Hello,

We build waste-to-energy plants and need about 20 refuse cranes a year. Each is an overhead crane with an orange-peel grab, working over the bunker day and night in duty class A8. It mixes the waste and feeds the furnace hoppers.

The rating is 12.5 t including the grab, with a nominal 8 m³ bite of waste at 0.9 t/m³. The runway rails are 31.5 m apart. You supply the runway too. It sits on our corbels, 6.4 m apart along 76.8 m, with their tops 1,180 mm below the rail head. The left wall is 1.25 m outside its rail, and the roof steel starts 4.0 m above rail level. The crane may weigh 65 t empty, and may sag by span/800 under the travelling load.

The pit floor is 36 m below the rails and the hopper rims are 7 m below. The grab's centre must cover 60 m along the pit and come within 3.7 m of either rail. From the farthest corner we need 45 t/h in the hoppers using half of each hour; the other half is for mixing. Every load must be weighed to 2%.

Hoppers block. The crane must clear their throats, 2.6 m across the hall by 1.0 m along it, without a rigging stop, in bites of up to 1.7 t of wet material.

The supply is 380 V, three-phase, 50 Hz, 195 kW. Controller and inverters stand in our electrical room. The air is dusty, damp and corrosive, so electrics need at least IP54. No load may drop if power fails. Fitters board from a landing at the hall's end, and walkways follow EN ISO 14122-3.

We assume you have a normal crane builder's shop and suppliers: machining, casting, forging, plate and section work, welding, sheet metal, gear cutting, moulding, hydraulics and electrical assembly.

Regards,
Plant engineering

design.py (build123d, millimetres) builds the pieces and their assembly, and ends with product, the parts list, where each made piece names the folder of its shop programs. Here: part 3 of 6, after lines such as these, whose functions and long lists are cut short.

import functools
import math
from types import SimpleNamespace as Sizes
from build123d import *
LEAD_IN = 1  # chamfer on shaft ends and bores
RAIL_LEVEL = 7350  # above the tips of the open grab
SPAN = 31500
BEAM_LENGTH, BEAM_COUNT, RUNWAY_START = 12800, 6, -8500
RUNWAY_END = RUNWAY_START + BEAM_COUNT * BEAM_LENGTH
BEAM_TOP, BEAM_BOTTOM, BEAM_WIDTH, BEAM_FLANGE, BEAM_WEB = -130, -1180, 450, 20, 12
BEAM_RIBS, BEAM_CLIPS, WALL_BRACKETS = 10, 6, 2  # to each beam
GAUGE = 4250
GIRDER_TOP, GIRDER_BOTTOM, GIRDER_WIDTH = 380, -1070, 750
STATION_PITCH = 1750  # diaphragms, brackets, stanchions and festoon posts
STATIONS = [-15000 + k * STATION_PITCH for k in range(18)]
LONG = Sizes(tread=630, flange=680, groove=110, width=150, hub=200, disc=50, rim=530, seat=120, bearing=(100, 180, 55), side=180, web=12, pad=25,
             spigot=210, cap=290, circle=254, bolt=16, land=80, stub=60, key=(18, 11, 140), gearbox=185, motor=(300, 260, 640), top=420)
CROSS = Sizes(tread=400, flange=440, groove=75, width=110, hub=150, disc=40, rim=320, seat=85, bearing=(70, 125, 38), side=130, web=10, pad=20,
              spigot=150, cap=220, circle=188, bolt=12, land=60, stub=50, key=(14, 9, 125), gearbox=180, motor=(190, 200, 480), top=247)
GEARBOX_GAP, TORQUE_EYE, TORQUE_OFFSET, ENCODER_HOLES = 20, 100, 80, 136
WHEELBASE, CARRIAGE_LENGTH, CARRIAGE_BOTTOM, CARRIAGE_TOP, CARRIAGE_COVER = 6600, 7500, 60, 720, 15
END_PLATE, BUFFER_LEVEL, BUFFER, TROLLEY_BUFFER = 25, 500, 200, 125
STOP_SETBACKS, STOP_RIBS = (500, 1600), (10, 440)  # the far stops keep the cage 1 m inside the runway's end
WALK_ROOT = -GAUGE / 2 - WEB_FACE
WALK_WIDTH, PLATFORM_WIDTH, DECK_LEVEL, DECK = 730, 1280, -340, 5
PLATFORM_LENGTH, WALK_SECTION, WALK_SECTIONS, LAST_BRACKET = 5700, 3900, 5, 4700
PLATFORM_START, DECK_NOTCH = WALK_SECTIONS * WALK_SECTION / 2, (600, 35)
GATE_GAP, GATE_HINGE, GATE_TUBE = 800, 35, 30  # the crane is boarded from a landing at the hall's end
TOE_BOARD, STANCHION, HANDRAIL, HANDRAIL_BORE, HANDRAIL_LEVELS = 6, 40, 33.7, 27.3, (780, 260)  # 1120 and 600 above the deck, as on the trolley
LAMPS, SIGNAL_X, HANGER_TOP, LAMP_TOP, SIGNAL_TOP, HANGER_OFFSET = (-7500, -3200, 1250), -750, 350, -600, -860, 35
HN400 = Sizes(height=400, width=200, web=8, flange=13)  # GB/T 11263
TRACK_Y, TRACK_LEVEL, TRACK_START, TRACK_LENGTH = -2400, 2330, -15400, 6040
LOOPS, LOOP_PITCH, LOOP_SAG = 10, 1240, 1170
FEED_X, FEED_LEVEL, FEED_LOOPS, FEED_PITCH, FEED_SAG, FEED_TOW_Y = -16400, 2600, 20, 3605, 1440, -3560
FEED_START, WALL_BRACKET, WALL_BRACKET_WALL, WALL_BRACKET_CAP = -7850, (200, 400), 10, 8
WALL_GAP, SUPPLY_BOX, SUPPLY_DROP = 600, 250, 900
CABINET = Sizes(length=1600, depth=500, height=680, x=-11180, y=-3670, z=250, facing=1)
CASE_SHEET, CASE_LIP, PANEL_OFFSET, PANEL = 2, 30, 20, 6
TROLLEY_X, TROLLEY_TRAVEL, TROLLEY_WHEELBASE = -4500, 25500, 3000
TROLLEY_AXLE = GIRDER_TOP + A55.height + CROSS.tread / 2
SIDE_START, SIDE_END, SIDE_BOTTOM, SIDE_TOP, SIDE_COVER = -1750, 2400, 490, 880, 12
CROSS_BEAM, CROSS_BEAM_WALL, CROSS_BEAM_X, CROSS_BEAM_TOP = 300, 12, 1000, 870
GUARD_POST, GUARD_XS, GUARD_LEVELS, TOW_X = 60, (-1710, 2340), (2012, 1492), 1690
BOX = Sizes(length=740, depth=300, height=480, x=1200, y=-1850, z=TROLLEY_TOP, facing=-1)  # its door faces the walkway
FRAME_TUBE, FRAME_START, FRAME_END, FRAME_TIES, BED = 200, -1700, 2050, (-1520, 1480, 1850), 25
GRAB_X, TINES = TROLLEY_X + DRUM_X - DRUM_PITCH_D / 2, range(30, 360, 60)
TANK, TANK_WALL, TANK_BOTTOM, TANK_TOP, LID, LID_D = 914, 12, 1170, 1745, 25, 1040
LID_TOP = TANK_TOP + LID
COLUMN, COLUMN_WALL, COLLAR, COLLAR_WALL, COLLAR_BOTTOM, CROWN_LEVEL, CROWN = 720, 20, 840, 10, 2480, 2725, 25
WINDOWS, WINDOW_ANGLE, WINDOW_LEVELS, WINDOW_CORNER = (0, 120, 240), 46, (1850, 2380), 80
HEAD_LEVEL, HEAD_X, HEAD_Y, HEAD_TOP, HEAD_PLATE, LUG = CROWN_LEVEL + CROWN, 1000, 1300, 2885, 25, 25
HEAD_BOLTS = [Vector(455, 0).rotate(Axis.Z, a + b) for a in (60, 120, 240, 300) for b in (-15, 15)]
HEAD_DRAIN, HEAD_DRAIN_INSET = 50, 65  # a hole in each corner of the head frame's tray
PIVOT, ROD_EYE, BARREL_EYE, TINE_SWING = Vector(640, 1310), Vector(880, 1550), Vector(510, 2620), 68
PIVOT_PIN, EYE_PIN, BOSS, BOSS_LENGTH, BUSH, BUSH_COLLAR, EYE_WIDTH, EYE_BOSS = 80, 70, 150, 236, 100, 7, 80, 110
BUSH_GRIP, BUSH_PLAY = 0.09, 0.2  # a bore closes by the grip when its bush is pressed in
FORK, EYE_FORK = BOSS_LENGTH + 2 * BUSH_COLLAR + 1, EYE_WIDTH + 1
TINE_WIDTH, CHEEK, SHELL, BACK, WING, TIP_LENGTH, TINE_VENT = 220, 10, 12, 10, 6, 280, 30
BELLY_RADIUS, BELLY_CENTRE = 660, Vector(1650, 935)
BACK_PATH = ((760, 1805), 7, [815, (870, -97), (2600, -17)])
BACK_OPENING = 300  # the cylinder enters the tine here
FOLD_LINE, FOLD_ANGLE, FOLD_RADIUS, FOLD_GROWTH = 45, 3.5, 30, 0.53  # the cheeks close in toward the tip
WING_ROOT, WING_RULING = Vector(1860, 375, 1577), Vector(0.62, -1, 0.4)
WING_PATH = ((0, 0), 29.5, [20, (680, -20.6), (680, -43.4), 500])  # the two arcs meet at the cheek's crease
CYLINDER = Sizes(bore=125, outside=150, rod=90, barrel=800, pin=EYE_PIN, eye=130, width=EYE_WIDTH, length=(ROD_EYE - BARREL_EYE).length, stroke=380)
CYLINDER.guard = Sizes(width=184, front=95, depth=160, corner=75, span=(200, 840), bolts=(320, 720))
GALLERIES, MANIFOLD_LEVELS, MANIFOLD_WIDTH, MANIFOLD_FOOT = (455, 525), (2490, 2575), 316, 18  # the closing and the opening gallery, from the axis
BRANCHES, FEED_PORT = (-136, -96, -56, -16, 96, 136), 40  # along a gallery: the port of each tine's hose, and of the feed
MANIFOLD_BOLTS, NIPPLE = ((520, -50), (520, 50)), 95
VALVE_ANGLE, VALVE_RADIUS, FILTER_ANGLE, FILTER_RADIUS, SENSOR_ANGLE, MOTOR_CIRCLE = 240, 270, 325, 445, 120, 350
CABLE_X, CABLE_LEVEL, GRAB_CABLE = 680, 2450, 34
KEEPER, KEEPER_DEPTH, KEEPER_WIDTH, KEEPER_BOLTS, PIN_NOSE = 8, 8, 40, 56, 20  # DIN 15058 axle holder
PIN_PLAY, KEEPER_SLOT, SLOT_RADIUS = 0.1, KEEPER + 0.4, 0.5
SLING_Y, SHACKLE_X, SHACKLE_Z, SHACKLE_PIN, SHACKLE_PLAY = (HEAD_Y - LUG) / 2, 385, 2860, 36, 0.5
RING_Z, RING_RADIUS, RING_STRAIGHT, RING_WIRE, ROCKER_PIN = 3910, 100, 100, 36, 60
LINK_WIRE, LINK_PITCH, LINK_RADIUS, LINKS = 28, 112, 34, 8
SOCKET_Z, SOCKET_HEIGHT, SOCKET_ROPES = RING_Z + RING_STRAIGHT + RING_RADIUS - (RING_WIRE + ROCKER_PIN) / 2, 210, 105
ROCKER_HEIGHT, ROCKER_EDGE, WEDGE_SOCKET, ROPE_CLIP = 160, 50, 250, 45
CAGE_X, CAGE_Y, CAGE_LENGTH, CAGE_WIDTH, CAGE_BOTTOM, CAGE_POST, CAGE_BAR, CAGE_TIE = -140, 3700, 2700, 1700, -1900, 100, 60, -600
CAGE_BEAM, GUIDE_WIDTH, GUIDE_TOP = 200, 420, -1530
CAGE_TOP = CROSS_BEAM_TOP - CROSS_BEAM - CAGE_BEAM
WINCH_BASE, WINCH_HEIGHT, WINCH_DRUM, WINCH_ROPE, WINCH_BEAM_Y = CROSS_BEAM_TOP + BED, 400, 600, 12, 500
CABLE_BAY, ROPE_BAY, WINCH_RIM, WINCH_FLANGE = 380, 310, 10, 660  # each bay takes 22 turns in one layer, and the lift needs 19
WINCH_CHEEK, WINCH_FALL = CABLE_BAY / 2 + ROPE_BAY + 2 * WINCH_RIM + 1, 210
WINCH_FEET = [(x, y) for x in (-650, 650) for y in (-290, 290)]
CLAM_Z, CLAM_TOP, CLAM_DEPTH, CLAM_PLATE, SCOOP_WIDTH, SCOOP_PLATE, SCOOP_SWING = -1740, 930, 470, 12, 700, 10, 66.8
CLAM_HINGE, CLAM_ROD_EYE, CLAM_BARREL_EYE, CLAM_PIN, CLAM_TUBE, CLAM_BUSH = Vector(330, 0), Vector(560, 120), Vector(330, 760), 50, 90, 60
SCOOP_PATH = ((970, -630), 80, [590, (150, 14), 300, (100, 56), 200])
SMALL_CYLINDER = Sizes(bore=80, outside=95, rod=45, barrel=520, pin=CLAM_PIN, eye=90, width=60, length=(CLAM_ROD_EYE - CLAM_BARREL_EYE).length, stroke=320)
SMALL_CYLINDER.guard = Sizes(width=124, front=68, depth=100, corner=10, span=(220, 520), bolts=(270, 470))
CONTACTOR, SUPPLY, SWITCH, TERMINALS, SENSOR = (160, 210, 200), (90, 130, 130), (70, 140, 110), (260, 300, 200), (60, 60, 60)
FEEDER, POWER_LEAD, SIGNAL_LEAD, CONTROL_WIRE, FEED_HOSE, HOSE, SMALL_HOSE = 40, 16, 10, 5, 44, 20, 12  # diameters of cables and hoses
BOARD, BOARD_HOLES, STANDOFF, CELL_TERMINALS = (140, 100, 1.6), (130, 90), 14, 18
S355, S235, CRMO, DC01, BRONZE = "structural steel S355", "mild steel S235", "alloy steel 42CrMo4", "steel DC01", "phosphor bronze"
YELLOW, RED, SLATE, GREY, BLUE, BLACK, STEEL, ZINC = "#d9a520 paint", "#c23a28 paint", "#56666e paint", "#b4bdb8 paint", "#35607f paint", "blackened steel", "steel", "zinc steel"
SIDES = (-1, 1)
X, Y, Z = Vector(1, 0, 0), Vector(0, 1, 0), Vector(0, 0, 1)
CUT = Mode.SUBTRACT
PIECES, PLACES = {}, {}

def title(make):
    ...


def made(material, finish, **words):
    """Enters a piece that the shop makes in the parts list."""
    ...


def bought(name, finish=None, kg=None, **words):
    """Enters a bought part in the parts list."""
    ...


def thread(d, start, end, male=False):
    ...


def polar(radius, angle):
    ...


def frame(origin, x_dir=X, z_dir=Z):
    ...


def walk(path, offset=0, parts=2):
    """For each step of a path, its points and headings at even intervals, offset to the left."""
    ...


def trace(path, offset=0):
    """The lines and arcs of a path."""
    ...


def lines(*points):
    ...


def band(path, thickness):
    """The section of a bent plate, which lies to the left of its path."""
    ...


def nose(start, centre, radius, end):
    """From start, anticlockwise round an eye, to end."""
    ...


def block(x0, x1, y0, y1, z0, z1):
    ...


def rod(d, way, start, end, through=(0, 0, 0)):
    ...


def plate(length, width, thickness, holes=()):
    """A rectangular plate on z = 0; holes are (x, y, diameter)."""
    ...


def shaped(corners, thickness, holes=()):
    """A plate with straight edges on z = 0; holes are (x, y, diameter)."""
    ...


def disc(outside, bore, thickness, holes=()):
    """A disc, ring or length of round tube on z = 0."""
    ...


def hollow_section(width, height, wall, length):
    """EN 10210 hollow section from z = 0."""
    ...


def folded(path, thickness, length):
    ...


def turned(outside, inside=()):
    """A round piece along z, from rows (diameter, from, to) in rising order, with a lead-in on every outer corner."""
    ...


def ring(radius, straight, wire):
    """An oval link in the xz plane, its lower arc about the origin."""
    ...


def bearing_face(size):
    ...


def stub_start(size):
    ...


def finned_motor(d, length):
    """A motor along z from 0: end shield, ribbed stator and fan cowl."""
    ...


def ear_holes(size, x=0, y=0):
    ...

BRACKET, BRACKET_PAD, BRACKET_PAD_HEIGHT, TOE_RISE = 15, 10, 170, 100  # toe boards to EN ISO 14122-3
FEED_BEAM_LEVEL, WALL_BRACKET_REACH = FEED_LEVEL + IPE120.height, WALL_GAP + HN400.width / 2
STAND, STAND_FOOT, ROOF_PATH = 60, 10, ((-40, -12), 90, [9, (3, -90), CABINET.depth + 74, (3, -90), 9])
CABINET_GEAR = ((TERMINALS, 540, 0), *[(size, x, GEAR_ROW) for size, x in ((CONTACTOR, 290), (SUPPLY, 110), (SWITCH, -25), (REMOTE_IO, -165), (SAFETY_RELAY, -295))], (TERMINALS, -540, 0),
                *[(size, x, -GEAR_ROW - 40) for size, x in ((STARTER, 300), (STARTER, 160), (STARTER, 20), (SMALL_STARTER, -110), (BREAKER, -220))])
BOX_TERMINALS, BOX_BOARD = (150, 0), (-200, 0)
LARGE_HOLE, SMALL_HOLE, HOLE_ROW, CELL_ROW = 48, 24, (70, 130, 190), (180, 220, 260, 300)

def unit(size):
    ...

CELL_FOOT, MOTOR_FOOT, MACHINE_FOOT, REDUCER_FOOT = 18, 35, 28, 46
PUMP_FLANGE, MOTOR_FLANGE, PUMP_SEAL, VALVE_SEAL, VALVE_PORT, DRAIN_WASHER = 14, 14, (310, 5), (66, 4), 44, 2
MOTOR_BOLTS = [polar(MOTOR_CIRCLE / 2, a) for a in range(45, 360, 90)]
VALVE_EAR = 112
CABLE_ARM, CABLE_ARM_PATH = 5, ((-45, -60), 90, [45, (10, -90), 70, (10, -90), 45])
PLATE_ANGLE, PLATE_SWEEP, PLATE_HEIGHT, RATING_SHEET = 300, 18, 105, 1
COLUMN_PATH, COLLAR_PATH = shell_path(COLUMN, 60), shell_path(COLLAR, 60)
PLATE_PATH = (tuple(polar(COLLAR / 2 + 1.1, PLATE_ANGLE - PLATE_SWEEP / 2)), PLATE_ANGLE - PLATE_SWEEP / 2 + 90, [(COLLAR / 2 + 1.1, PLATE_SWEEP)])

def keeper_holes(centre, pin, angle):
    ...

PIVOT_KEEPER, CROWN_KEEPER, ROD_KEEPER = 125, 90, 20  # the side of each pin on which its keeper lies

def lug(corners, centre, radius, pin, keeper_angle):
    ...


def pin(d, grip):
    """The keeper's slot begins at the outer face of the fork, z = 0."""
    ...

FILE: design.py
@made(S355, RED)
def make_column():  # every bite pulls it with 1600 kN, which is 59 MPa between the windows
    low, high = (z - LID_TOP for z in WINDOW_LEVELS)
    with BuildPart() as window:
        for share in (0.75, 1.05):  # the cut edges stand square to the plate
            with BuildSketch(Plane.YZ.offset(share * COLUMN / 2)):
                with Locations((0, (low + high) / 2)):
                    RectangleRounded(COLUMN * math.tan(math.radians(WINDOW_ANGLE / 2)), high - low, WINDOW_CORNER)
                scale(by=(share, 1, 1))
        loft(ruled=True)
    with BuildPart() as part:
        extrude(band(COLUMN_PATH, COLUMN_WALL), amount=CROWN_LEVEL - LID_TOP, dir=Z)
        add([Rot(0, 0, a) * window.part for a in WINDOWS], mode=CUT)
    return part.part


@made(S355, RED)
def make_collar():
    return folded(COLLAR_PATH, COLLAR_WALL, CROWN_LEVEL - COLLAR_BOTTOM)


@made("stainless steel 304", "stainless steel")
def make_rating_plate():
    return folded(PLATE_PATH, RATING_SHEET, PLATE_HEIGHT)


@made(S355, RED)
def make_crown_plate():
    taps = [*[(p, 24) for p in HEAD_BOLTS], *[(Vector(p).rotate(Axis.Z, VALVE_ANGLE), 12) for p in MANIFOLD_BOLTS]]
    return disc(1180, 640, CROWN, [(p.X, p.Y, d) for p, d in taps])


@made(S355, RED)
def make_crown_ring():  # closes collar and column to a box, which takes the lugs' twist
    return disc(COLLAR - 2 * COLLAR_WALL, COLUMN, CROWN)


@made(S355, RED)
def make_crown_lug():
    root = math.sqrt((COLLAR / 2) ** 2 - (EYE_FORK / 2) ** 2)
    return lug([(570, CROWN_LEVEL), (root, CROWN_LEVEL), (root, COLLAR_BOTTOM + 10)], BARREL_EYE, 90, EYE_PIN, CROWN_KEEPER)


@made(S355, RED)
def make_cable_arm():  # a channel along z, from the column outward
    with BuildPart() as part:
        cope = COLUMN / 2 - math.sqrt((COLUMN / 2) ** 2 - (CABLE_ARM_PATH[2][2] / 2 - 2) ** 2)  # the web is cut to the column's round
        extrude(Pos(0, 0, -cope) * band(CABLE_ARM_PATH, CABLE_ARM), amount=CABLE_X + 50 - COLUMN / 2 + cope, dir=Z)
        add([rod(50, Y, -10, 10, (0, 0, CABLE_X - COLUMN / 2)), rod(COLUMN, Y, -10, 10, (0, 0, -COLUMN / 2))], mode=CUT)
    return part.part


@bought("cable grip with bend guard for 34 mm cable", "black rubber", 0.4, material="rubber CR")
def make_cable_grip():
    return turned([(54, -40, -CABLE_ARM), (50, -CABLE_ARM, 0), (64, 0, 20), (46, 20, 110)], [(GRAB_CABLE + 1, -40, 110)])


@made(S355, RED)
def make_head_floor():
    drains = [(s * (HEAD_X / 2 - HEAD_DRAIN_INSET), e * (HEAD_Y / 2 - HEAD_DRAIN_INSET), HEAD_DRAIN) for s in SIDES for e in SIDES]
    return plate(HEAD_X, HEAD_Y, HEAD_PLATE, [*drains, *[(p.X, p.Y, 26) for p in HEAD_BOLTS]])


@made(S355, RED)
def make_head_chain_plate():
    foot = HEAD_LEVEL + HEAD_PLATE
    half = [(HEAD_X / 2, foot), (HEAD_X / 2, HEAD_TOP + 30), (SHACKLE_X - 60, HEAD_TOP + 30), (SHACKLE_X - 110, HEAD_TOP)]
    return shaped(half + [(-x, z) for x, z in reversed(half)], LUG, [(s * SHACKLE_X, SHACKLE_Z - SHACKLE_PLAY / 2, SHACKLE_PIN + SHACKLE_PLAY) for s in SIDES])


@made(S355, RED)
def make_head_side_plate():
    return plate(HEAD_Y - 2 * LUG, HEAD_TOP - HEAD_LEVEL - HEAD_PLATE, HEAD_PLATE)


# Power pack

MANIFOLD_PORTS = [(d, Vector(r, t, MANIFOLD_LEVELS[0])) for d, places in ((22, BRANCHES), (42, [FEED_PORT])) for r in GALLERIES for t in places]  # ISO 6149


@bought("twin hydraulic manifold 315 bar with foot: two galleries DN 32, each with one port M42 x 2 and six M22 x 1.5", RED, 29, threads=[thread(d, p, p + Z * 22) for d, p in MANIFOLD_PORTS])
def make_manifold():  # hangs under the crown plate, below the cylinders' pins
    (low, high), half, foot = MANIFOLD_LEVELS, MANIFOLD_WIDTH / 2, CROWN_LEVEL - MANIFOLD_FOOT
    with BuildPart() as part:
        add([block(GALLERIES[0] - 32, GALLERIES[1] + 32, -half, half, low, high), block(435, 530, -12, 12, high, foot), block(435, 545, -70, 70, foot, CROWN_LEVEL)])
        add([*[rod(d, Z, 0, 22, p) for d, p in MANIFOLD_PORTS], *[rod(13.5, Z, foot, CROWN_LEVEL, p) for p in MANIFOLD_BOLTS]], mode=CUT)
    return part.part


def nipple(stud, flats, hose, bore):
    """A stud fitting with the hose's union nut and ferrule on it."""
    with BuildPart() as part:
        add([rod(stud, Z, 0, 18), rod(hose + 6, Z, -NIPPLE, 0)])
        for z, height in ((0, 12), (-20, 22)):
            with BuildSketch(Plane.XY.offset(z)):
                RegularPolygon(flats / 2, 6, major_radius=False)
            extrude(amount=-height)
        Hole(bore / 2)
    return part.part


@bought("stud fitting M22 x 1.5 with hose end DN 12, 315 bar", ZINC, 0.2, threads=[thread(22, (0, 0, 0), (0, 0, 18), True)])
def make_hose_nipple():  # 22 l/min, 3.2 m/s
    return nipple(22, 27, HOSE, 12)


@bought("stud fitting M42 x 2 with hose end DN 32, 315 bar", ZINC, 1.1, threads=[thread(42, (0, 0, 0), (0, 0, 18), True)])
def make_feed_nipple():  # 132 l/min, 3.1 m/s
    return nipple(42, 55, FEED_HOSE, 30)


def o_ring(bore, cord):
    with BuildPart() as part:
        Torus((bore + cord) / 2, cord / 2)
    return part.part


def o_ring_groove(bore, cord):
    """Squeezes its ring by 20%."""
    return disc(bore + 2.7 * cord, bore + 0.4, 0.8 * cord)


@bought("ORING 310x5")
def make_pump_seal():
    return o_ring(*PUMP_SEAL)


@bought("ORING 66x4")
def make_valve_seal():
    return o_ring(*VALVE_SEAL)


@bought("bonded sealing washer M24, steel with NBR lip", ZINC, 0.005)
def make_drain_washer():
    return disc(32, 24.7, DRAIN_WASHER)


@bought("flange motor IEC 200, 380 V 30 kW, 1470 rpm, IP65", "dark grey paint", 230)
def make_grab_motor():
    with BuildPart() as part:
        add(disc(400, 0, MOTOR_FLANGE, [(p.X, p.Y, 18) for p in MOTOR_BOLTS]))
        add([rod(260, Z, MOTOR_FLANGE, 90), Pos(0, 0, 90) * finned_motor(390, 580), block(150, 300, -90, 90, 220, 400)])
    return part.part


@bought("axial piston pump 90 cm3, 230 bar, power-regulated, with bell housing and coupling", "dark grey paint", 75)
def make_pump():
    with BuildPart() as part:
        add(disc(400, 0, PUMP_FLANGE, [(p.X, p.Y, 18) for p in MOTOR_BOLTS]))
        add([rod(299, Z, -LID, 0), Solid.make_cone(100, 145, 160, Plane((0, 0, -180))), block(-95, 95, -85, 85, -430, -180), rod(60, Z, -540, -430)])
        add(o_ring_groove(*PUMP_SEAL), mode=CUT)
    return part.part


@bought("valve block NG 25, 250 bar, 300 l/min: 4/3 solenoid valve 24 V, relief and pilot-operated check valves, return filter", "dark grey paint", 38)
def make_valve_block():
    with BuildPart() as part:
        add(plate(60, 2 * VALVE_EAR + 28, 18, [(0, s * VALVE_EAR, 13.5) for s in SIDES]))
        add([block(-55, 55, -90, 90, 0, 240), block(-50, 0, -45, 45, 240, 310), rod(45, Y, -88, 88, (-25, 0, 280))])
        add([Pos(0, s * VALVE_PORT) * o_ring_groove(*VALVE_SEAL) for s in SIDES], mode=CUT)
    return part.part


@bought("desiccant tank breather with air filter, M24", "stainless steel", 3, threads=[thread(24, (-35, 0, 0), (-35, 0, -LID), True)])
def make_breather():
    with BuildPart() as part:
        add(rod(140, Z, 70, 380))
        fillet(part.edges().filter_by(GeomType.CIRCLE), 25)
        add([rod(156, Z, z, z + 14) for z in range(110, 340, 32)])
        add([rod(44, Z, 0, 90, (-35, 0, 0)), rod(24, Z, -LID, 0, (-35, 0, 0))])
    return part.part


@bought("tilt and oil temperature sensor 24 V, IP67", "dark grey plastic", 0.4, material="PA6")
def make_tilt_sensor():
    return unit(SENSOR)


# Cylinders lie along x from the barrel's eye, with their pins along z.

GRAB_RAM, CLAM_RAM = "hydraulic cylinder 125/90 x 380, 250 bar, cushioned", "hydraulic cylinder 80/45 x 320, 160 bar"


def ports(size):
    return [Vector(size.eye + 45, s * 22, size.outside / 2 + 12) for s in SIDES]


def guard_threads(size):
    return [thread(10, (x, size.guard.front, 0), (x, size.guard.front - 20, 0)) for x in size.guard.bolts]


def barrel(size):
    front = size.guard.front
    with BuildPart() as part:
        Cylinder(size.eye / 2, size.width)
        add([block(0, size.eye, -size.eye * 0.4, size.eye * 0.4, -size.width / 2, size.width / 2), rod(size.outside, X, size.eye, size.barrel)])
        add(block(size.eye + 20, size.eye + 70, -40, 40, 0, size.outside / 2 + 12))  # port block
        for x in size.guard.bolts:
            add(rod(24, Y, 0, front, (x, 0, 0)))
            add(rod(10, Y, front - 20, front, (x, 0, 0)), mode=CUT)
        add([rod(size.bore, X, size.barrel - size.stroke - 85, size.barrel - 40), rod(size.rod + 0.1, X, size.barrel - 40, size.barrel)], mode=CUT)
        Cylinder(size.pin / 2, size.width, mode=CUT)
    return part.part


def piston_rod(size):
    piston = size.barrel - size.stroke - 85
    with BuildPart() as part:
        add([rod(size.bore - 0.1, X, piston, piston + 45), rod(size.rod, X, piston, size.length - size.eye * 0.75)])
        add(block(size.length - size.eye * 0.75, size.length, -size.rod / 3, size.rod / 3, -size.rod / 3, size.rod / 3))
        with Locations((size.length, 0)):
            Cylinder(size.eye / 2, size.width)
            Cylinder(size.pin / 2, size.width, mode=CUT)
    return part.part


@bought(GRAB_RAM, RED, 62, threads=guard_threads(CYLINDER))
def make_cylinder_barrel():
    return barrel(CYLINDER)


@bought(GRAB_RAM, "chrome", 46)
def make_cylinder_rod():
    return piston_rod(CYLINDER)


GUARD = 5
GUARD_PATH, CLAM_GUARD_PATH = (((GUARD - g.width / 2, g.front - g.depth), 90, [g.depth - g.corner, (g.corner, -90), g.width - 2 * (GUARD + g.corner), (g.corner, -90), g.depth - g.corner])
                               for g in (CYLINDER.guard, SMALL_CYLINDER.guard))


def ram_guard(guard, path):
    start, end = guard.span
    with BuildPart() as part:
        extrude(band(path, GUARD), amount=end - start, dir=Z)
        add([rod(11, Y, guard.front, guard.front + GUARD, (0, 0, x - start)) for x in guard.bolts], mode=CUT)
    return part.part


@made(S355, RED)
def make_cylinder_guard():
    return ram_guard(CYLINDER.guard, GUARD_PATH)


# Tines: a welded box of two cheeks, a back and a shell, with a wing on each side and a cast tip

BELLY_SLOPE, BELLY_RUN, BELLY_NECK = 26, 780, 150
BELLY_START = BELLY_CENTRE + polar(BELLY_RADIUS, BELLY_SLOPE + 90) - polar(BELLY_RUN, BELLY_SLOPE)
WING_START = 72  # degrees above level, about the belly's centre
BELLY_PATH = (tuple(BELLY_START), BELLY_SLOPE, [BELLY_NECK, BELLY_RUN - BELLY_NECK, (BELLY_RADIUS, WING_START - BELLY_SLOPE - 90), (BELLY_RADIUS, -WING_START), BELLY_CENTRE.Y - TIP_LENGTH])
CHEEK_INSIDE, SHELL_LAND = TINE_WIDTH / 2 - CHEEK, 12
FOLD_WAY = polar(1, FOLD_LINE - 90)


def cheek_inside(point):
    """Half the clear width between the cheeks at a point of the tine's side view."""
    beyond = (Vector(point.X, point.Y) - BELLY_CENTRE).dot(FOLD_WAY) - FOLD_RADIUS * math.tan(math.radians(FOLD_ANGLE / 2))
    return CHEEK_INSIDE - max(beyond, 0) * math.tan(math.radians(FOLD_ANGLE))


def wing_plane(side):
    """The plane in which a wing is rolled; its z runs from the shell's edge to the cheek on side -1, and back on side 1."""
    ruling = Vector(WING_RULING.X, WING_RULING.Z, side * WING_RULING.Y)
    return Plane(origin=(WING_ROOT.X, WING_ROOT.Z, side * WING_ROOT.Y), x_dir=(WING_RULING.Z, -WING_RULING.X, 0), z_dir=ruling * -side)


def zero_of(function, low, high):
    for _ in range(40):
        middle = (low + high) / 2
        low, high = (middle, high) if (function(middle) > 0) == (function(low) > 0) else (low, middle)
    return low


def wing_ends(point):
    """Where the wing's straight line through a point of its path meets the shell and the cheek."""
    def at(z):
        return wing_plane(-1).from_local_coords((point.X, point.Y, z))

    def over_shell(z):
        return math.hypot(at(z).X - BELLY_CENTRE.X, max(at(z).Y - BELLY_CENTRE.Y, 0)) - BELLY_RADIUS - SHELL
    return zero_of(over_shell, -100, 300), zero_of(lambda z: -at(z).Z - cheek_inside(at(z)) - CHEEK, -200, 600)


@functools.cache
def wing_edge():
    """Height and half width along the line where the wings stand on the shell, run on to the tip."""
    longer = (*WING_PATH[:2], [*WING_PATH[2], 300])
    points = [wing_plane(-1).from_local_coords((p.X, p.Y, wing_ends(p)[0])) for row in walk(longer, 0, 24) for p, _ in row[:-1]]
    return [(p.Y, -p.Z) for p in points]


def shell_half_width(height):
    edge = wing_edge()
    (h0, w0), (h1, w1) = next(pair for pair in zip(edge, edge[1:]) if pair[1][0] <= height)
    return w0 + (w1 - w0) * (height - h0) / (h1 - h0) + SHELL_LAND


def rolled(path, thickness, span):
    """A rolled plate of changing width; span(step, fraction, point, heading) gives its two edges along z."""
    with BuildPart() as part:
        for step, row in enumerate(walk(path, 0, 8)):
            sections = []
            for k, (point, heading) in enumerate(row):
                low, high = (point + Z * z for z in span(step, k / 8, point, heading))
                across = polar(thickness, heading + 90)
                sections.append(Face(Wire.make_polygon([low, high, high + across, low + across])))
            loft(sections)
    return part.part


def cheek_hinge(side):
    return Axis(BELLY_CENTRE + Z * side * (CHEEK_INSIDE - FOLD_RADIUS), polar(side, FOLD_LINE))


def cheek(side):
    belly, back = trace(BELLY_PATH, SHELL), trace(BACK_PATH)
    arch = Edge.make_three_point_arc(belly[2] @ 0, belly[3] @ 0, belly[3] @ 1)
    root = nose(back[0] @ 0, PIVOT, 100, belly[0] @ 1)
    fold, hinge = Plane(origin=BELLY_CENTRE, z_dir=FOLD_WAY), cheek_hinge(side)
    with BuildPart() as blank:
        with BuildSketch(Plane.XY.offset(side * CHEEK_INSIDE)):
            make_face([*root, belly[1], arch, belly[4], *lines(belly[4] @ 1, back[2] @ 1), *back])
            with Locations((0, TIP_LENGTH + FOLD_GROWTH)):
                Rectangle(6000, 100, align=(Align.CENTER, Align.MAX), mode=CUT)
            with Locations(PIVOT):
                Circle(BOSS / 2, mode=CUT)
            with Locations(ROD_EYE):
                Circle(EYE_PIN / 2 + 0.25, mode=CUT)
            if side > 0:
                with Locations(*keeper_holes(ROD_EYE, EYE_PIN, ROD_KEEPER)):
                    Circle(5, mode=CUT)
        extrude(amount=CHEEK, dir=Z * side)
    with BuildPart() as part:
        add(blank.part.split(fold, Keep.BOTTOM))
        revolve(part.faces().sort_by(Axis(BELLY_CENTRE, FOLD_WAY))[-1], hinge, FOLD_ANGLE)
        add(blank.part.split(fold, Keep.TOP).rotate(hinge, FOLD_ANGLE))
    return part.part


@made(S355, RED)
def make_left_cheek():
    return cheek(-1)


@made(S355, RED)
def make_right_cheek():
    return cheek(1)


@made(S355, RED)
def make_tine_shell():
    neck, widest = TINE_WIDTH / 2 + 8, shell_half_width(BELLY_CENTRE.Y + polar(BELLY_RADIUS + SHELL, WING_START).Y)
    straight, curved = BELLY_RUN - BELLY_NECK, BELLY_RADIUS * math.radians(BELLY_SLOPE + 90 - WING_START)

    def span(step, fraction, point, heading):
        if step > 2:
            half = shell_half_width((point + polar(SHELL, heading + 90)).Y)
        else:
            half = neck + (widest - neck) * ((0, fraction * straight, straight + fraction * curved)[step] / (straight + curved)) ** 2
        return -half, half
    return rolled(BELLY_PATH, SHELL, span)


BACK_SINK = BACK + 4  # the cheeks stand proud for the fillet weld
BACK_FOLD = zero_of(lambda a: (walk((*BACK_PATH[:2], [BACK_PATH[2][0], (BACK_PATH[2][1][0], a)]), -BACK_SINK)[1][2][0] - BELLY_CENTRE).dot(FOLD_WAY), -90, -10)
STRIP_PATH = (tuple(Vector(BACK_PATH[0]) + Vector(BACK_OPENING, -BACK_SINK).rotate(Axis.Z, BACK_PATH[1])), BACK_PATH[1],
              [BACK_PATH[2][0] - BACK_OPENING, *[(BACK_PATH[2][1][0] - BACK_SINK, a) for a in (BACK_FOLD, BACK_PATH[2][1][1] - BACK_FOLD)], (BACK_PATH[2][2][0] - BACK_SINK, BACK_PATH[2][2][1])])


@made(S355, RED)
def make_tine_back():
    def span(step, fraction, point, heading):
        half = min(cheek_inside(point), cheek_inside(point + polar(BACK, heading + 90)))
        return -half, half
    with BuildPart() as part:
        add(rolled(STRIP_PATH, BACK, span))
        add([rod(TINE_VENT, polar(1, heading + 90), -BACK, 2 * BACK, point) for _, (point, heading), _ in walk(STRIP_PATH)[1::2]], mode=CUT)  # vent and drain
    return part.part


@made(S355, RED)
def make_left_wing():
    return rolled(WING_PATH, WING, lambda step, fraction, point, heading: wing_ends(point))


@made(S355, RED)
def make_right_wing():
    with BuildPart() as part:
        add(make_left_wing())
        mirror(about=Plane.XY, mode=Mode.REPLACE)
    return part.part


WING_RISE = Vector(WING_RULING.X, WING_RULING.Z)


@made(S355, RED)
def make_wing_end():
    reach = WING_ROOT.Y - TINE_WIDTH / 2
    return shaped([(0, 0), (reach, 0), (0, reach * WING_RISE.length)], WING)


TIP_SECTIONS = ((0, 0, 122, 74, 49), (-150, 14, 90, 46, 32), (-TIP_LENGTH, 30, 52, 14, 11))  # level, belly, back, and half widths at belly and back


@made(CRMO, RED)
def make_tine_tip():
    with BuildPart() as part:
        for z, belly, back, wide, narrow in TIP_SECTIONS:
            with BuildSketch(Plane.XY.offset(z)) as section:
                Polygon((belly, -wide), (back, -narrow), (back, narrow), (belly, wide), align=None)
                fillet(section.vertices(), 5)
        loft()
    return part.part


@made(S355, RED)
def make_pivot_boss():
    with BuildPart() as part:
        add(turned([(BOSS, -BOSS_LENGTH / 2, BOSS_LENGTH / 2)], [(BUSH, -BOSS_LENGTH / 2, BOSS_LENGTH / 2)]))
        add(rod(10, Y, -BOSS, 0), mode=CUT)  # grease reaches the bushes through the room between them
    return part.part


@bought("grease nipple DIN 71412 A M10", ZINC, 0.008, threads=[thread(10, (0, 0, 0), (0, 0, -7), True)])
def make_grease_nipple():
    with BuildPart() as part:
        with BuildSketch():
            RegularPolygon(6.5, 6, major_radius=False)
        extrude(amount=4)
        add([rod(10, Z, -7, 0), turned([(6.5, 4, 12)])])
    return part.part


@made(S355, RED)
def make_eye_boss():
    length = CHEEK_INSIDE - EYE_FORK / 2
    return turned([(EYE_BOSS, 0, length)], [(EYE_PIN + 0.2, 0, length)])


@made(BRONZE, "bronze")
def make_pivot_bush():
    return turned([(BUSH + BUSH_GRIP, -80, 0), (BUSH + 30, 0, BUSH_COLLAR)], [(PIVOT_PIN + BUSH_PLAY, -80, BUSH_COLLAR)])


@made(CRMO, RED)
def make_pivot_pin():
    return pin(PIVOT_PIN, FORK + 2 * LUG)


@made(CRMO, RED)
def make_rod_pin():
    return pin(EYE_PIN, TINE_WIDTH)


@made(CRMO, RED)
def make_crown_pin():
    return pin(EYE_PIN, EYE_FORK + 2 * LUG)


@made(S355, RED)
def make_keeper():
    return plate(KEEPER_WIDTH, KEEPER_BOLTS + 32, KEEPER, [(6, s * KEEPER_BOLTS / 2, 11) for s in SIDES])


# Slings

SLING, SHACKLE_FACE = "two-leg chain sling 28 x 112, grade 80, with crossed clevis, master link and dee shackles", 58
SHACKLE_JAW = LUG / 2 + SHACKLE_PLAY
SLING_RUN = Vector(SHACKLE_X, 0, SHACKLE_Z - RING_Z)
CHAIN_START = RING_RADIUS - RING_WIRE / 2 - 0.3  # from the middle of the ring's lower arc
SHACKLE_REACH = SLING_RUN.length - CHAIN_START - LINKS * LINK_PITCH


@bought(SLING, BLACK, 14)
def make_sling_chain():  # along z from the inside of its first link
    straight = LINK_PITCH + LINK_WIRE - 2 * LINK_RADIUS
    with BuildPart() as part:
        for k in range(LINKS):
            seat = 0 if k == 0 else 2  # each link beds into the last
            add(Pos(0, 0, k * LINK_PITCH + LINK_RADIUS - LINK_WIRE / 2 + seat) * Rot(0, 0, 90 * (k + 1)) * ring(LINK_RADIUS, straight - seat, LINK_WIRE))
    return part.part


@bought(SLING, BLACK, 4, threads=[thread(SHACKLE_PIN, (-SHACKLE_JAW, 0, 0), (-SHACKLE_FACE, 0, 0))])
def make_shackle():  # pin along x, bow toward +z
    wire, radius = 32, 38
    straight = SHACKLE_REACH + wire / 2 - radius + 0.3
    with BuildPart() as part:
        add(ring(radius, straight, wire) & block(-60, 60, -20, 20, 0, 300))
        add([rod(72, X, s * SHACKLE_JAW, s * SHACKLE_FACE) for s in SIDES])
        add(rod(SHACKLE_PIN, X, -SHACKLE_FACE, SHACKLE_FACE), mode=CUT)
    return part.part


@bought("shackle screw pin M36", BLACK, 1.1, threads=[thread(SHACKLE_PIN, (0, 0, -SHACKLE_JAW), (0, 0, -SHACKLE_FACE), True)])
def make_shackle_pin():
    with BuildPart() as part:
        add([turned([(SHACKLE_PIN, -SHACKLE_FACE, -SHACKLE_JAW)]), rod(SHACKLE_PIN - PIN_PLAY, Z, -SHACKLE_JAW - LEAD_IN, SHACKLE_FACE), turned([(52, SHACKLE_FACE, SHACKLE_FACE + 16)])])
    return part.part


@bought(SLING, BLACK, 7)
def make_master_link():
    with BuildPart() as part:
        add([ring(RING_RADIUS, RING_STRAIGHT, RING_WIRE), rod(26, X, -RING_RADIUS, RING_RADIUS, (0, 0, 55))])
    return part.part


JAW_THREAD = thread(SHACKLE_PIN, (-SHACKLE_JAW, 0, 0), (-SHACKLE_FACE, 0, 0))

def jaws():
    """A fork for a screw pin along x; its root lies at z = 60."""
    with BuildPart() as part:
        add([piece for s in SIDES for piece in (rod(72, X, s * SHACKLE_JAW, s * SHACKLE_FACE), block(s * SHACKLE_JAW, s * 48, -25, 25, 0, 60))])
        add(rod(SHACKLE_PIN, X, -SHACKLE_FACE, SHACKLE_FACE), mode=CUT)
    return part.part


def open_socket(height, mouth):
    with BuildPart() as part:
        for z, size in ((60, (2 * SHACKLE_FACE, 60)), (height, mouth)):
            with BuildSketch(Plane.XY.offset(z)):
                RectangleRounded(*size, 8)
        loft()
        add(jaws())
    return part.part


@bought(SLING, RED, 17, threads=[thread(SHACKLE_PIN, (-SHACKLE_JAW, ROCKER_HEIGHT, 0), (-SHACKLE_FACE, ROCKER_HEIGHT, 0))])
def make_sling_clevis():  # the master link hangs on the pin along z, and the rocker turns across it in the upper fork
    with BuildPart() as part:
        with BuildSketch():
            Circle(72)
            Rectangle(144, ROCKER_HEIGHT - 60, align=(Align.CENTER, Align.MIN))
        extrude(amount=EYE_FORK / 2 + LUG, both=True)
        add(block(-80, 80, -80, 72, -EYE_FORK / 2, EYE_FORK / 2), mode=CUT)
        add([rod(ROCKER_PIN, Z, -80, 80), *[rod(ROCKER_PIN + 25, Z, s * 60, s * 76) for s in SIDES], frame(Y * ROCKER_HEIGHT, X, -Y) * jaws()])
    return part.part


@made(S355, RED)
def make_rope_rocker():  # tilts on its middle pin until both ropes carry alike
    centres = [(0, ROCKER_HEIGHT), *[(s * SOCKET_ROPES, SOCKET_HEIGHT) for s in reversed(SIDES)]]
    with BuildPart() as part:
        with BuildSketch():
            Polygon(*centres, align=None)
            offset(amount=ROCKER_EDGE)
            with Locations(*centres):
                Circle(SHACKLE_PIN / 2, mode=CUT)
        extrude(amount=LUG, dir=Z)
    return part.part


ROPE_SOCKET = "open wedge socket EN 13411-6 for 22 mm rope, with wedge and rope clip"


@bought(ROPE_SOCKET, BLACK, 8, threads=[JAW_THREAD])
def make_wedge_socket():  # pinned to the rocker along x; the rope leaves at the top
    return open_socket(WEDGE_SOCKET, (76, 44))


@bought(ROPE_SOCKET, ZINC, 0.7)
def make_rope_clip():  # holds the rope's dead end
    with BuildPart() as part:
        with BuildSketch():
            SlotOverall(70, 50)
        extrude(amount=ROPE_CLIP)
        add([block(25, 45, -35, 35, 5, ROPE_CLIP - 5), *[rod(22, X, 45, 62, (0, s * 20, ROPE_CLIP / 2)) for s in SIDES]])
    return part.part


# Cage and auxiliary hoist

CAGE_XS = [CAGE_X + s * (CAGE_LENGTH - CAGE_POST) / 2 for s in SIDES]
CAGE_YS = [CAGE_Y + s * (CAGE_WIDTH - CAGE_POST) / 2 for s in SIDES]
OUTRIGGER_START = GAUGE / 2 + CROSS.side
GUIDE_PLATE = 6
GUIDE_PATH, FAR_GUIDE_PATH = (((0, GUIDE_TOP), -90, [straight, (18, -12), flare]) for straight, flare in ((420, 230), (375, 50)))
WINCH = "twin-rope grab hoist 3.2 t, 36 m: brake motor 380 V 7.5 kW with gearing, drum with two grooved rope bays and a cable bay, encoder, geared limit switch and overload switch"
WINCH_GUIDE, WINCH_LIMIT = 240, (0, -160)


@made(S355, YELLOW)
def make_outrigger():  # runs on from a cross beam, which takes its moment
    return hollow_section(CROSS_BEAM, CROSS_BEAM, CROSS_BEAM_WALL, CAGE_Y + CAGE_WIDTH / 2 + 20 - OUTRIGGER_START)


@made(S355, YELLOW)
def make_outrigger_stub():  # carries the section through the side beam
    return hollow_section(CROSS_BEAM, CROSS_BEAM, CROSS_BEAM_WALL, 2 * (CROSS.side - CROSS.web))


@made(S355, YELLOW)
def make_cage_beam():
    return hollow_section(CAGE_POST, CAGE_BEAM, 6, CAGE_LENGTH + 40)


@made(S355, YELLOW)
def make_cage_post():
    return hollow_section(CAGE_POST, CAGE_POST, 5, CAGE_TOP - CAGE_BOTTOM)


@made(S355, YELLOW)
def make_cage_long_bar():
    return hollow_section(CAGE_BAR, CAGE_BAR, 5, CAGE_LENGTH - 2 * CAGE_POST)


@made(S355, YELLOW)
def make_cage_short_bar():
    return hollow_section(CAGE_BAR, CAGE_BAR, 5, CAGE_WIDTH - 2 * CAGE_POST)


@made(S355, YELLOW)
def make_cage_tie():
    return hollow_section(CAGE_BAR, CAGE_POST, 5, CAGE_LENGTH - 2 * CAGE_POST)


@made(S355, YELLOW)
def make_winch_beam():
    return hollow_section(CAGE_POST, CAGE_BEAM, 6, 2 * CROSS_BEAM_X - CROSS_BEAM)


@made(S355, YELLOW)
def make_winch_bed():
    with BuildPart() as part:
        add(plate(1500, 2 * WINCH_BEAM_Y + CAGE_POST, BED, [*[(x, y, 20) for x, y in WINCH_FEET], *ear_holes(SENSOR, *WINCH_LIMIT)]))
        with BuildSketch():
            with Locations((0, -WINCH_DRUM / 2)):
                RectangleRounded(1080, 160, 40)
        extrude(amount=BED, mode=CUT)
    return part.part


@made(S235, YELLOW)
def make_cage_guide():
    return folded(GUIDE_PATH, GUIDE_PLATE, GUIDE_WIDTH)


@made(S235, YELLOW)
def make_far_guide():
    return folded(FAR_GUIDE_PATH, GUIDE_PLATE, GUIDE_WIDTH)


@made(S235, YELLOW)
def make_guide_rib():
    return shaped([(0, 0), (CAGE_BAR - 10, 0), (25, GUIDE_TOP - CAGE_BOTTOM - CAGE_BAR), (0, GUIDE_TOP - CAGE_BOTTOM - CAGE_BAR)], 10)


@bought(WINCH, BLUE, 400)
def make_winch_case():  # about the drum's axis, x
    inside, outside, half = WINCH_CHEEK, WINCH_CHEEK + 80, WINCH_FLANGE / 2 + 25
    with BuildPart() as part:
        for s in SIDES:
            add([block(s * inside, s * (outside + 90), -half, half, -WINCH_HEIGHT, MACHINE_FOOT - WINCH_HEIGHT), block(s * inside, s * outside, -half, half, -WINCH_HEIGHT, half)])
        add([Pos(outside, 0, 0) * Rot(0, 90, 0) * finned_motor(280, 480), rod(400, X, -outside - 230, -outside), block(-inside, inside, -60, 60, half - 15, half)])
        add(block(-outside - 350, -outside - 230, -70, 70, -70, 70))  # encoder and switches
        add(rod(28, X, -inside, inside, (0, -WINCH_DRUM / 2 - 23, -WINCH_GUIDE)))  # rope guide
        add([rod(80.1, X, 10 - outside, outside - 10), *[rod(22, Z, -WINCH_HEIGHT, MACHINE_FOOT - WINCH_HEIGHT, (x, y, 0)) for x, y in WINCH_FEET]], mode=CUT)
    return part.part


@bought(WINCH, STEEL, 260)
def make_winch_drum():  # the cable winds in the middle and the ropes outside; their left- and right-hand grooves are left off
    core, rim, end = WINCH_DRUM - WINCH_ROPE, CABLE_BAY / 2 + WINCH_RIM, WINCH_CHEEK - 1
    half = [(WINCH_FLANGE, CABLE_BAY / 2, rim), (core, rim, rim + ROPE_BAY), (WINCH_FLANGE, rim + ROPE_BAY, end), (80, end, WINCH_CHEEK + 70)]
    return turned([*[(d, -b, -a) for d, a, b in reversed(half)], (WINCH_DRUM - POWER_LEAD, -CABLE_BAY / 2, CABLE_BAY / 2), *half])


# Clamshell, drawn with x outward and y up

CLAM_FLOOR, CLAM_WAIST, CLAM_SHOULDER = -90, 255, 690
CLAM_INSIDE, SCOOP_INSIDE = CLAM_DEPTH - 2 * CLAM_PLATE, SCOOP_WIDTH - 2 * CLAM_PLATE
HINGE_TUBE = SCOOP_INSIDE - 2 * BUSH_COLLAR - 1
PACK_BOLTS = [(s * 170, 0) for s in SIDES]
CLAM_LUG, CLAM_FORK, YOKE_LEVEL, YOKE_EYE, CLAM_SOCKET = 20, SMALL_CYLINDER.width + 2, CLAM_TOP - 80, 90, 240
SCOOP_TUBE, SCOOP_TUBE_AXIS = 139.7, Vector(660, 30)
COVER, COVER_LEVEL, COVER_HEIGHT, STRIP, STRIP_WIDTH, HOSE_LEVEL = 8, 360, 600, 15, 40, 420
COVER_BOLTS = [(s * (CLAM_INSIDE - STRIP_WIDTH) / 2, e * (COVER_HEIGHT / 2 - 50)) for s in SIDES for e in SIDES]
CLAM_KEEPERS = (-30, 0, 180)  # at the hinge, the rod's eye and the barrel's eye
CLAM_HEAD, CLAM_CABLE_X, CLAM_LIFT_HOLE, CLAM_SIGHT_HOLE = 15, 60, (0, 800, 90), (190, 350, 24)
CLAM_CROWN = [(390, CLAM_SHOULDER), (400, 790), (300, 880), (150, CLAM_TOP)]
BARREL_HOLES = [(s * CLAM_BARREL_EYE.X, CLAM_BARREL_EYE.Y, CLAM_PIN) for s in SIDES]  # every pin's holes are drilled in line after welding


@made(S355, RED)
def make_clam_frame():
    half = [(400, CLAM_FLOOR), (410, 40), (305, 130), (305, 355), (CLAM_WAIST, 375), (CLAM_WAIST, CLAM_SHOULDER - 20), *CLAM_CROWN]
    return shaped(half + [(-x, y) for x, y in reversed(half)], CLAM_PLATE, [CLAM_LIFT_HOLE, CLAM_SIGHT_HOLE, *BARREL_HOLES, *[(s * CLAM_HINGE.X, CLAM_HINGE.Y, CLAM_TUBE) for s in SIDES]])


@made(S355, RED)
def make_clam_head_plate():  # doubles the frame round the barrels' pins
    half = [(CLAM_WAIST, CLAM_SHOULDER - 20), *CLAM_CROWN]
    taps = [(s * p.X, p.Y, 10) for p in keeper_holes(CLAM_BARREL_EYE, CLAM_PIN, CLAM_KEEPERS[2]) for s in SIDES]
    return shaped(half + [(-x, y) for x, y in reversed(half)], CLAM_HEAD, [CLAM_LIFT_HOLE, *BARREL_HOLES, *taps])


@made("stainless steel 304", "stainless steel")
def make_clam_rating_plate():
    return plate(170, 70, RATING_SHEET)


@made("stainless steel 304", "stainless steel")
def make_clam_type_plate():
    return plate(110, 100, RATING_SHEET)


@made(S355, RED)
def make_clam_lid():  # holds the cable's grommet, and is what the top limit sensor sees
    return plate(2 * WINCH_FALL - LUG, CLAM_INSIDE, COVER, [(CLAM_CABLE_X, 0, SMALL_HOLE)])


@made(S355, RED)
def make_clam_floor():
    return plate(2 * CLAM_WAIST, CLAM_INSIDE, BED, [(x, y, 12) for x, y in PACK_BOLTS])


@made(S355, RED)
def make_clam_cover():  # the power pack comes out behind it
    return plate(CLAM_INSIDE - 4, COVER_HEIGHT, COVER, [*[(s * 22, HOSE_LEVEL - COVER_LEVEL, 30) for s in SIDES], *[(x, y, 11) for x, y in COVER_BOLTS]])


@made(S355, RED)
def make_cover_strip():
    return plate(STRIP_WIDTH, COVER_HEIGHT, STRIP, [(0, y, 10) for _, y in COVER_BOLTS[:2]])


@made(S355, RED)
def make_clam_yoke():  # one for each rope; the pair holds the clamshell square to its cage
    half = CLAM_INSIDE / 2
    return shaped([(-half, 0), (half, 0), (half, 50), (50, YOKE_EYE + 50), (-50, YOKE_EYE + 50), (-half, 50)], LUG, [(0, YOKE_EYE - SHACKLE_PLAY / 2, SHACKLE_PIN + SHACKLE_PLAY)])


@made(S355, RED)
def make_clam_beam():  # a pair holds the barrels' pins beside the eyes, and bears up on the yokes
    half = [(250, 680), (370, 700), (395, 760), (370, 815), (WINCH_FALL + 30, YOKE_LEVEL)]
    return shaped(half + [(-x, y) for x, y in reversed(half)], CLAM_LUG, BARREL_HOLES)


@bought("compact hydraulic power pack 380 V 4 kW, 160 bar, with tank and valves", "dark grey paint", 75)
def make_clam_power_pack():
    with BuildPart() as part:
        add(plate(380, 300, 18, [(x, y, 13.5) for x, y in PACK_BOLTS]))
        add([block(-140, 140, -150, 150, 18, 300), Pos(0, 0, 300) * finned_motor(220, 300)])
    return part.part


@made(S355, RED)
def make_hinge_tube():
    half = HINGE_TUBE / 2
    with BuildPart() as part:
        add(turned([(CLAM_TUBE, -half, half)], [(CLAM_BUSH, -half, 55 - half), (CLAM_BUSH - 6, 55 - half, half - 55), (CLAM_BUSH, half - 55, half)]))
        add(rod(10, Y, 0, CLAM_TUBE), mode=CUT)  # for a grease nipple
    return part.part


@made(BRONZE, "bronze")
def make_hinge_bush():
    return turned([(CLAM_BUSH + BUSH_GRIP, -50, 0), (CLAM_BUSH + 15, 0, BUSH_COLLAR)], [(CLAM_PIN + BUSH_PLAY, -50, BUSH_COLLAR)])


@made(S355, RED)
def make_scoop_cheek():
    back = trace(SCOOP_PATH, -8)
    with BuildPart() as part:
        with BuildSketch():
            make_face([*back, *lines(back[-1] @ 1, (560, 215)), *nose((560, 215), CLAM_HINGE, 75, (420, -110)), *lines((420, -110), (500, -425), back[0] @ 0)])
            with Locations(CLAM_HINGE, CLAM_ROD_EYE):
                Circle(CLAM_PIN / 2, mode=CUT)
            with Locations(*keeper_holes(CLAM_HINGE, CLAM_PIN, CLAM_KEEPERS[0]), *keeper_holes(CLAM_ROD_EYE, CLAM_PIN, CLAM_KEEPERS[1])):
                Circle(5, mode=CUT)
        extrude(amount=CLAM_PLATE, dir=Z)
    return part.part


@made(S355, RED)
def make_scoop_back():
    return folded(SCOOP_PATH, SCOOP_PLATE, SCOOP_INSIDE)


@made(S355, RED)
def make_scoop_tube():  # takes the cylinder's push to the cheeks
    return disc(SCOOP_TUBE, SCOOP_TUBE - 20, SCOOP_INSIDE)


@made(S355, RED)
def make_scoop_lug():
    across = Z.cross(CLAM_ROD_EYE - SCOOP_TUBE_AXIS).normalized() * (SCOOP_TUBE / 2 + 20)
    with BuildPart() as part:
        with BuildSketch():
            make_face([*nose(SCOOP_TUBE_AXIS - across, CLAM_ROD_EYE, 55, SCOOP_TUBE_AXIS + across), *lines(SCOOP_TUBE_AXIS + across, SCOOP_TUBE_AXIS - across)])
            for centre, d in ((SCOOP_TUBE_AXIS, SCOOP_TUBE), (CLAM_ROD_EYE, CLAM_PIN)):
                with Locations(centre):
                    Circle(d / 2, mode=CUT)
        extrude(amount=CLAM_LUG, dir=Z)
    return part.part


@bought("open wedge socket EN 13411-6 for 12 mm rope", BLACK, 5, threads=[JAW_THREAD])
def make_clam_socket():  # pin along x
    return open_socket(CLAM_SOCKET, (40, 36))


@made(CRMO, RED)
def make_scoop_pin():
    return pin(CLAM_PIN, SCOOP_WIDTH)


@made(CRMO, RED)
def make_clam_pin():
    return pin(CLAM_PIN, CLAM_DEPTH + 2 * CLAM_HEAD)


@bought(CLAM_RAM, RED, 14, threads=guard_threads(SMALL_CYLINDER))
def make_clam_barrel():
    return barrel(SMALL_CYLINDER)


@bought(CLAM_RAM, "chrome", 9)
def make_clam_rod():
    return piston_rod(SMALL_CYLINDER)


@made(S355, RED)
def make_clam_guard():
    return ram_guard(SMALL_CYLINDER.guard, CLAM_GUARD_PATH)


# Places

def upright(origin, x_dir=X, thickness=0):
    """The place of an upright plate; with a thickness, the origin lies in its middle."""
    return frame(origin, x_dir, x_dir.cross(Z)) * Pos(0, 0, -thickness / 2)


def along(origin, way):
    """The place of a level bar that starts at origin."""
    return frame(origin, Z.cross(way), way)


def copies(make, bodies, places):
    """Copies of a piece, shared evenly among one or several bodies."""
    places, bodies = [places] if isinstance(places, Location) else list(places), [bodies] if isinstance(bodies, str) else bodies
    PLACES.setdefault(title(make), []).extend((place, bodies[k * len(bodies) // len(places)]) for k, place in enumerate(places))
    return [Part(make().wrapped.Moved(place.wrapped)) for place in places]


FLIP = Rot(180, 0, 0)
BRIDGE = Pos(0, 0, RAIL_LEVEL)
TROLLEY = BRIDGE * Pos(TROLLEY_X, 0)
GRAB = Pos(GRAB_X, 0)
BEAM_YS = [RUNWAY_START + k * BEAM_LENGTH for k in range(BEAM_COUNT)]
BEAMS = [BRIDGE * frame((s * SPAN / 2, y + BEAM_LENGTH / 2, 0), X * -s) for s in SIDES for y in BEAM_YS]  # x points into the hall
RUNWAY_STOPS = [BRIDGE * frame((s * SPAN / 2, y, BEAM_TOP), way) for s in SIDES for y, way in ((RUNWAY_START + STOP_SETBACKS[0], -Y), (RUNWAY_END - STOP_SETBACKS[1], Y))]
CARRIAGES = [BRIDGE * frame((s * SPAN / 2, 0, 0), Y * s) for s in SIDES]  # y points into the hall
GIRDERS = [BRIDGE * Pos(0, s * GAUGE / 2) for s in SIDES]
GIRDER_HALVES = [girder * Rot(0, 0, a) for girder in GIRDERS for a in (180, 0)]
TROLLEY_STOPS = [girder * frame((s * (TROLLEY_TRAVEL / 2 + END_PLATE + TROLLEY_BUFFER) + x, 0, GIRDER_TOP), X * s) for girder in GIRDERS for s, x in zip(SIDES, (SIDE_START, SIDE_END))]
SIDE_BEAMS = [TROLLEY * Pos(0, s * GAUGE / 2) for s in SIDES]

# Wheels 1 and 3 of each set are driven, and wheel 2 turns the encoder.
LONG.axles = [BRIDGE * frame((s * SPAN / 2, e * WHEELBASE / 2, LONG.tread / 2), Z, X * s) for s in SIDES for e in SIDES]
CROSS.axles = [TROLLEY * frame((e * TROLLEY_WHEELBASE / 2, s * GAUGE / 2, TROLLEY_AXLE), Z, Y * s) for s in SIDES for e in SIDES]
for size, name in ((LONG, "bridge"), (CROSS, "trolley")):
    size.body, size.wheels = name, [f"{name} wheel {k + 1}" for k in range(4)]
    size.faces = [place * turn * Pos(0, 0, bearing_face(size)) for place in size.axles for turn in (FLIP, Pos())]
    size.open, size.shut = size.faces[0:6:2], [size.faces[k] for k in (1, 3, 5, 6, 7)]
    size.drives = [place * FLIP * Pos(0, 0, stub_start(size)) for place in size.axles[::2]]
    size.eyes = [place * Pos(size.top + TORQUE_EYE, TORQUE_OFFSET, 4) for place in size.drives]
SETS = (LONG, CROSS)
DRIVEN = LONG.wheels[::2] + CROSS.wheels[::2]

WALK_EDGE, PLATFORM_EDGE = WALK_ROOT - WALK_WIDTH - TOE_BOARD, WALK_ROOT - PLATFORM_WIDTH - TOE_BOARD
WALK_XS, PLATFORM_XS = [k * WALK_SECTION - PLATFORM_START for k in range(WALK_SECTIONS)], (-PLATFORM_START - PLATFORM_LENGTH, PLATFORM_START)
STEPS = [(s * PLATFORM_START, -s) for s in SIDES]  # where the walkway widens
PLATFORM_STATIONS = [*[x - d * run for x, d in STEPS for run in (STATION_PITCH, 2 * STATION_PITCH, LAST_BRACKET)], PLATFORM_START + GATE_GAP + STANCHION / 2]
PLATFORM_ENDS = [x - d * (PLATFORM_LENGTH - TOE_BOARD - STANCHION / 2) for x, d in STEPS]
DECK_HANGERS = [x - d * (PLATFORM_LENGTH - 250) for x, d in STEPS]  # stanchions that hang the decks' ends from the web
STANCHIONS = [*[(x, WALK_EDGE) for x in (*STATIONS[4:15], *[x + d * STANCHION / 2 for x, d in STEPS])],
              *[(x, PLATFORM_EDGE) for x in (*PLATFORM_STATIONS, *PLATFORM_ENDS, *[x - d * (HANDRAIL + STANCHION / 2) for x, d in STEPS])]]
WALK_BRACKETS, PLATFORM_BRACKETS = STATIONS[4:15], PLATFORM_STATIONS + [x - d * BRACKET / 2 for x, d in STEPS]
HANGER_Y = WALK_EDGE - HANGER_OFFSET
GATE_PLACE = BRIDGE * frame((PLATFORM_START + GATE_GAP - GATE_HINGE, PLATFORM_EDGE + GATE_TUBE / 2, HANDRAIL_LEVELS[1]), -X)
SIGNAL = BRIDGE * Pos(SIGNAL_X, HANGER_Y, SIGNAL_TOP)
CARRIERS = [BRIDGE * Pos(TROLLEY_X + TOW_X - (LOOPS - k) * LOOP_PITCH, TRACK_Y, TRACK_LEVEL) for k in range(LOOPS + 1)]
FEED_CARRIERS = [BRIDGE * frame((FEED_X, FEED_TOW_Y + (FEED_LOOPS - k) * FEED_PITCH, FEED_LEVEL), -Y) for k in range(FEED_LOOPS + 1)]
FEED_YS = [FEED_START + k * BEAM_LENGTH for k in range(BEAM_COUNT)]
WALL_SEATS = [BRIDGE * along((FEED_X - WALL_GAP, FEED_START + k * BEAM_LENGTH / WALL_BRACKETS, FEED_BEAM_LEVEL + HN400.height + WALL_BRACKET[1] / 2), X) for k in range(WALL_BRACKETS * BEAM_COUNT + 1)]
CARRIER_BODIES = ["bridge", *[f"carrier {k}" for k in range(1, LOOPS + 1)]]
FEED_BODIES = ["runway", *[f"feed carrier {k}" for k in range(1, FEED_LOOPS + 1)]]
for size, base in ((CABINET, BRIDGE), (BOX, TROLLEY)):
    size.place = base * upright((size.x, size.y, size.z), Y * size.facing)
    size.door, size.panel = (size.place * frame((x, size.height / 2, 0), -Z, X) for x in (size.depth, PANEL_OFFSET + PANEL))
CABINET_FEET = [BRIDGE * Pos(CABINET.x + x, CABINET.y + y, DECK_LEVEL) for x in (-620, 620) for y in (STAND, CABINET.depth - STAND)]
CABINET_END = CABINET.place * Pos(0, 0, CABINET.length / 2 + CASE_SHEET)
GEAR = [CABINET.panel * Pos(x, y) for _, x, y in CABINET_GEAR]
BOX_GEAR, BOARD_PLACE = BOX.panel * Pos(*BOX_TERMINALS), BOX.panel * frame((*BOX_BOARD, STANDOFF - PANEL), -X)
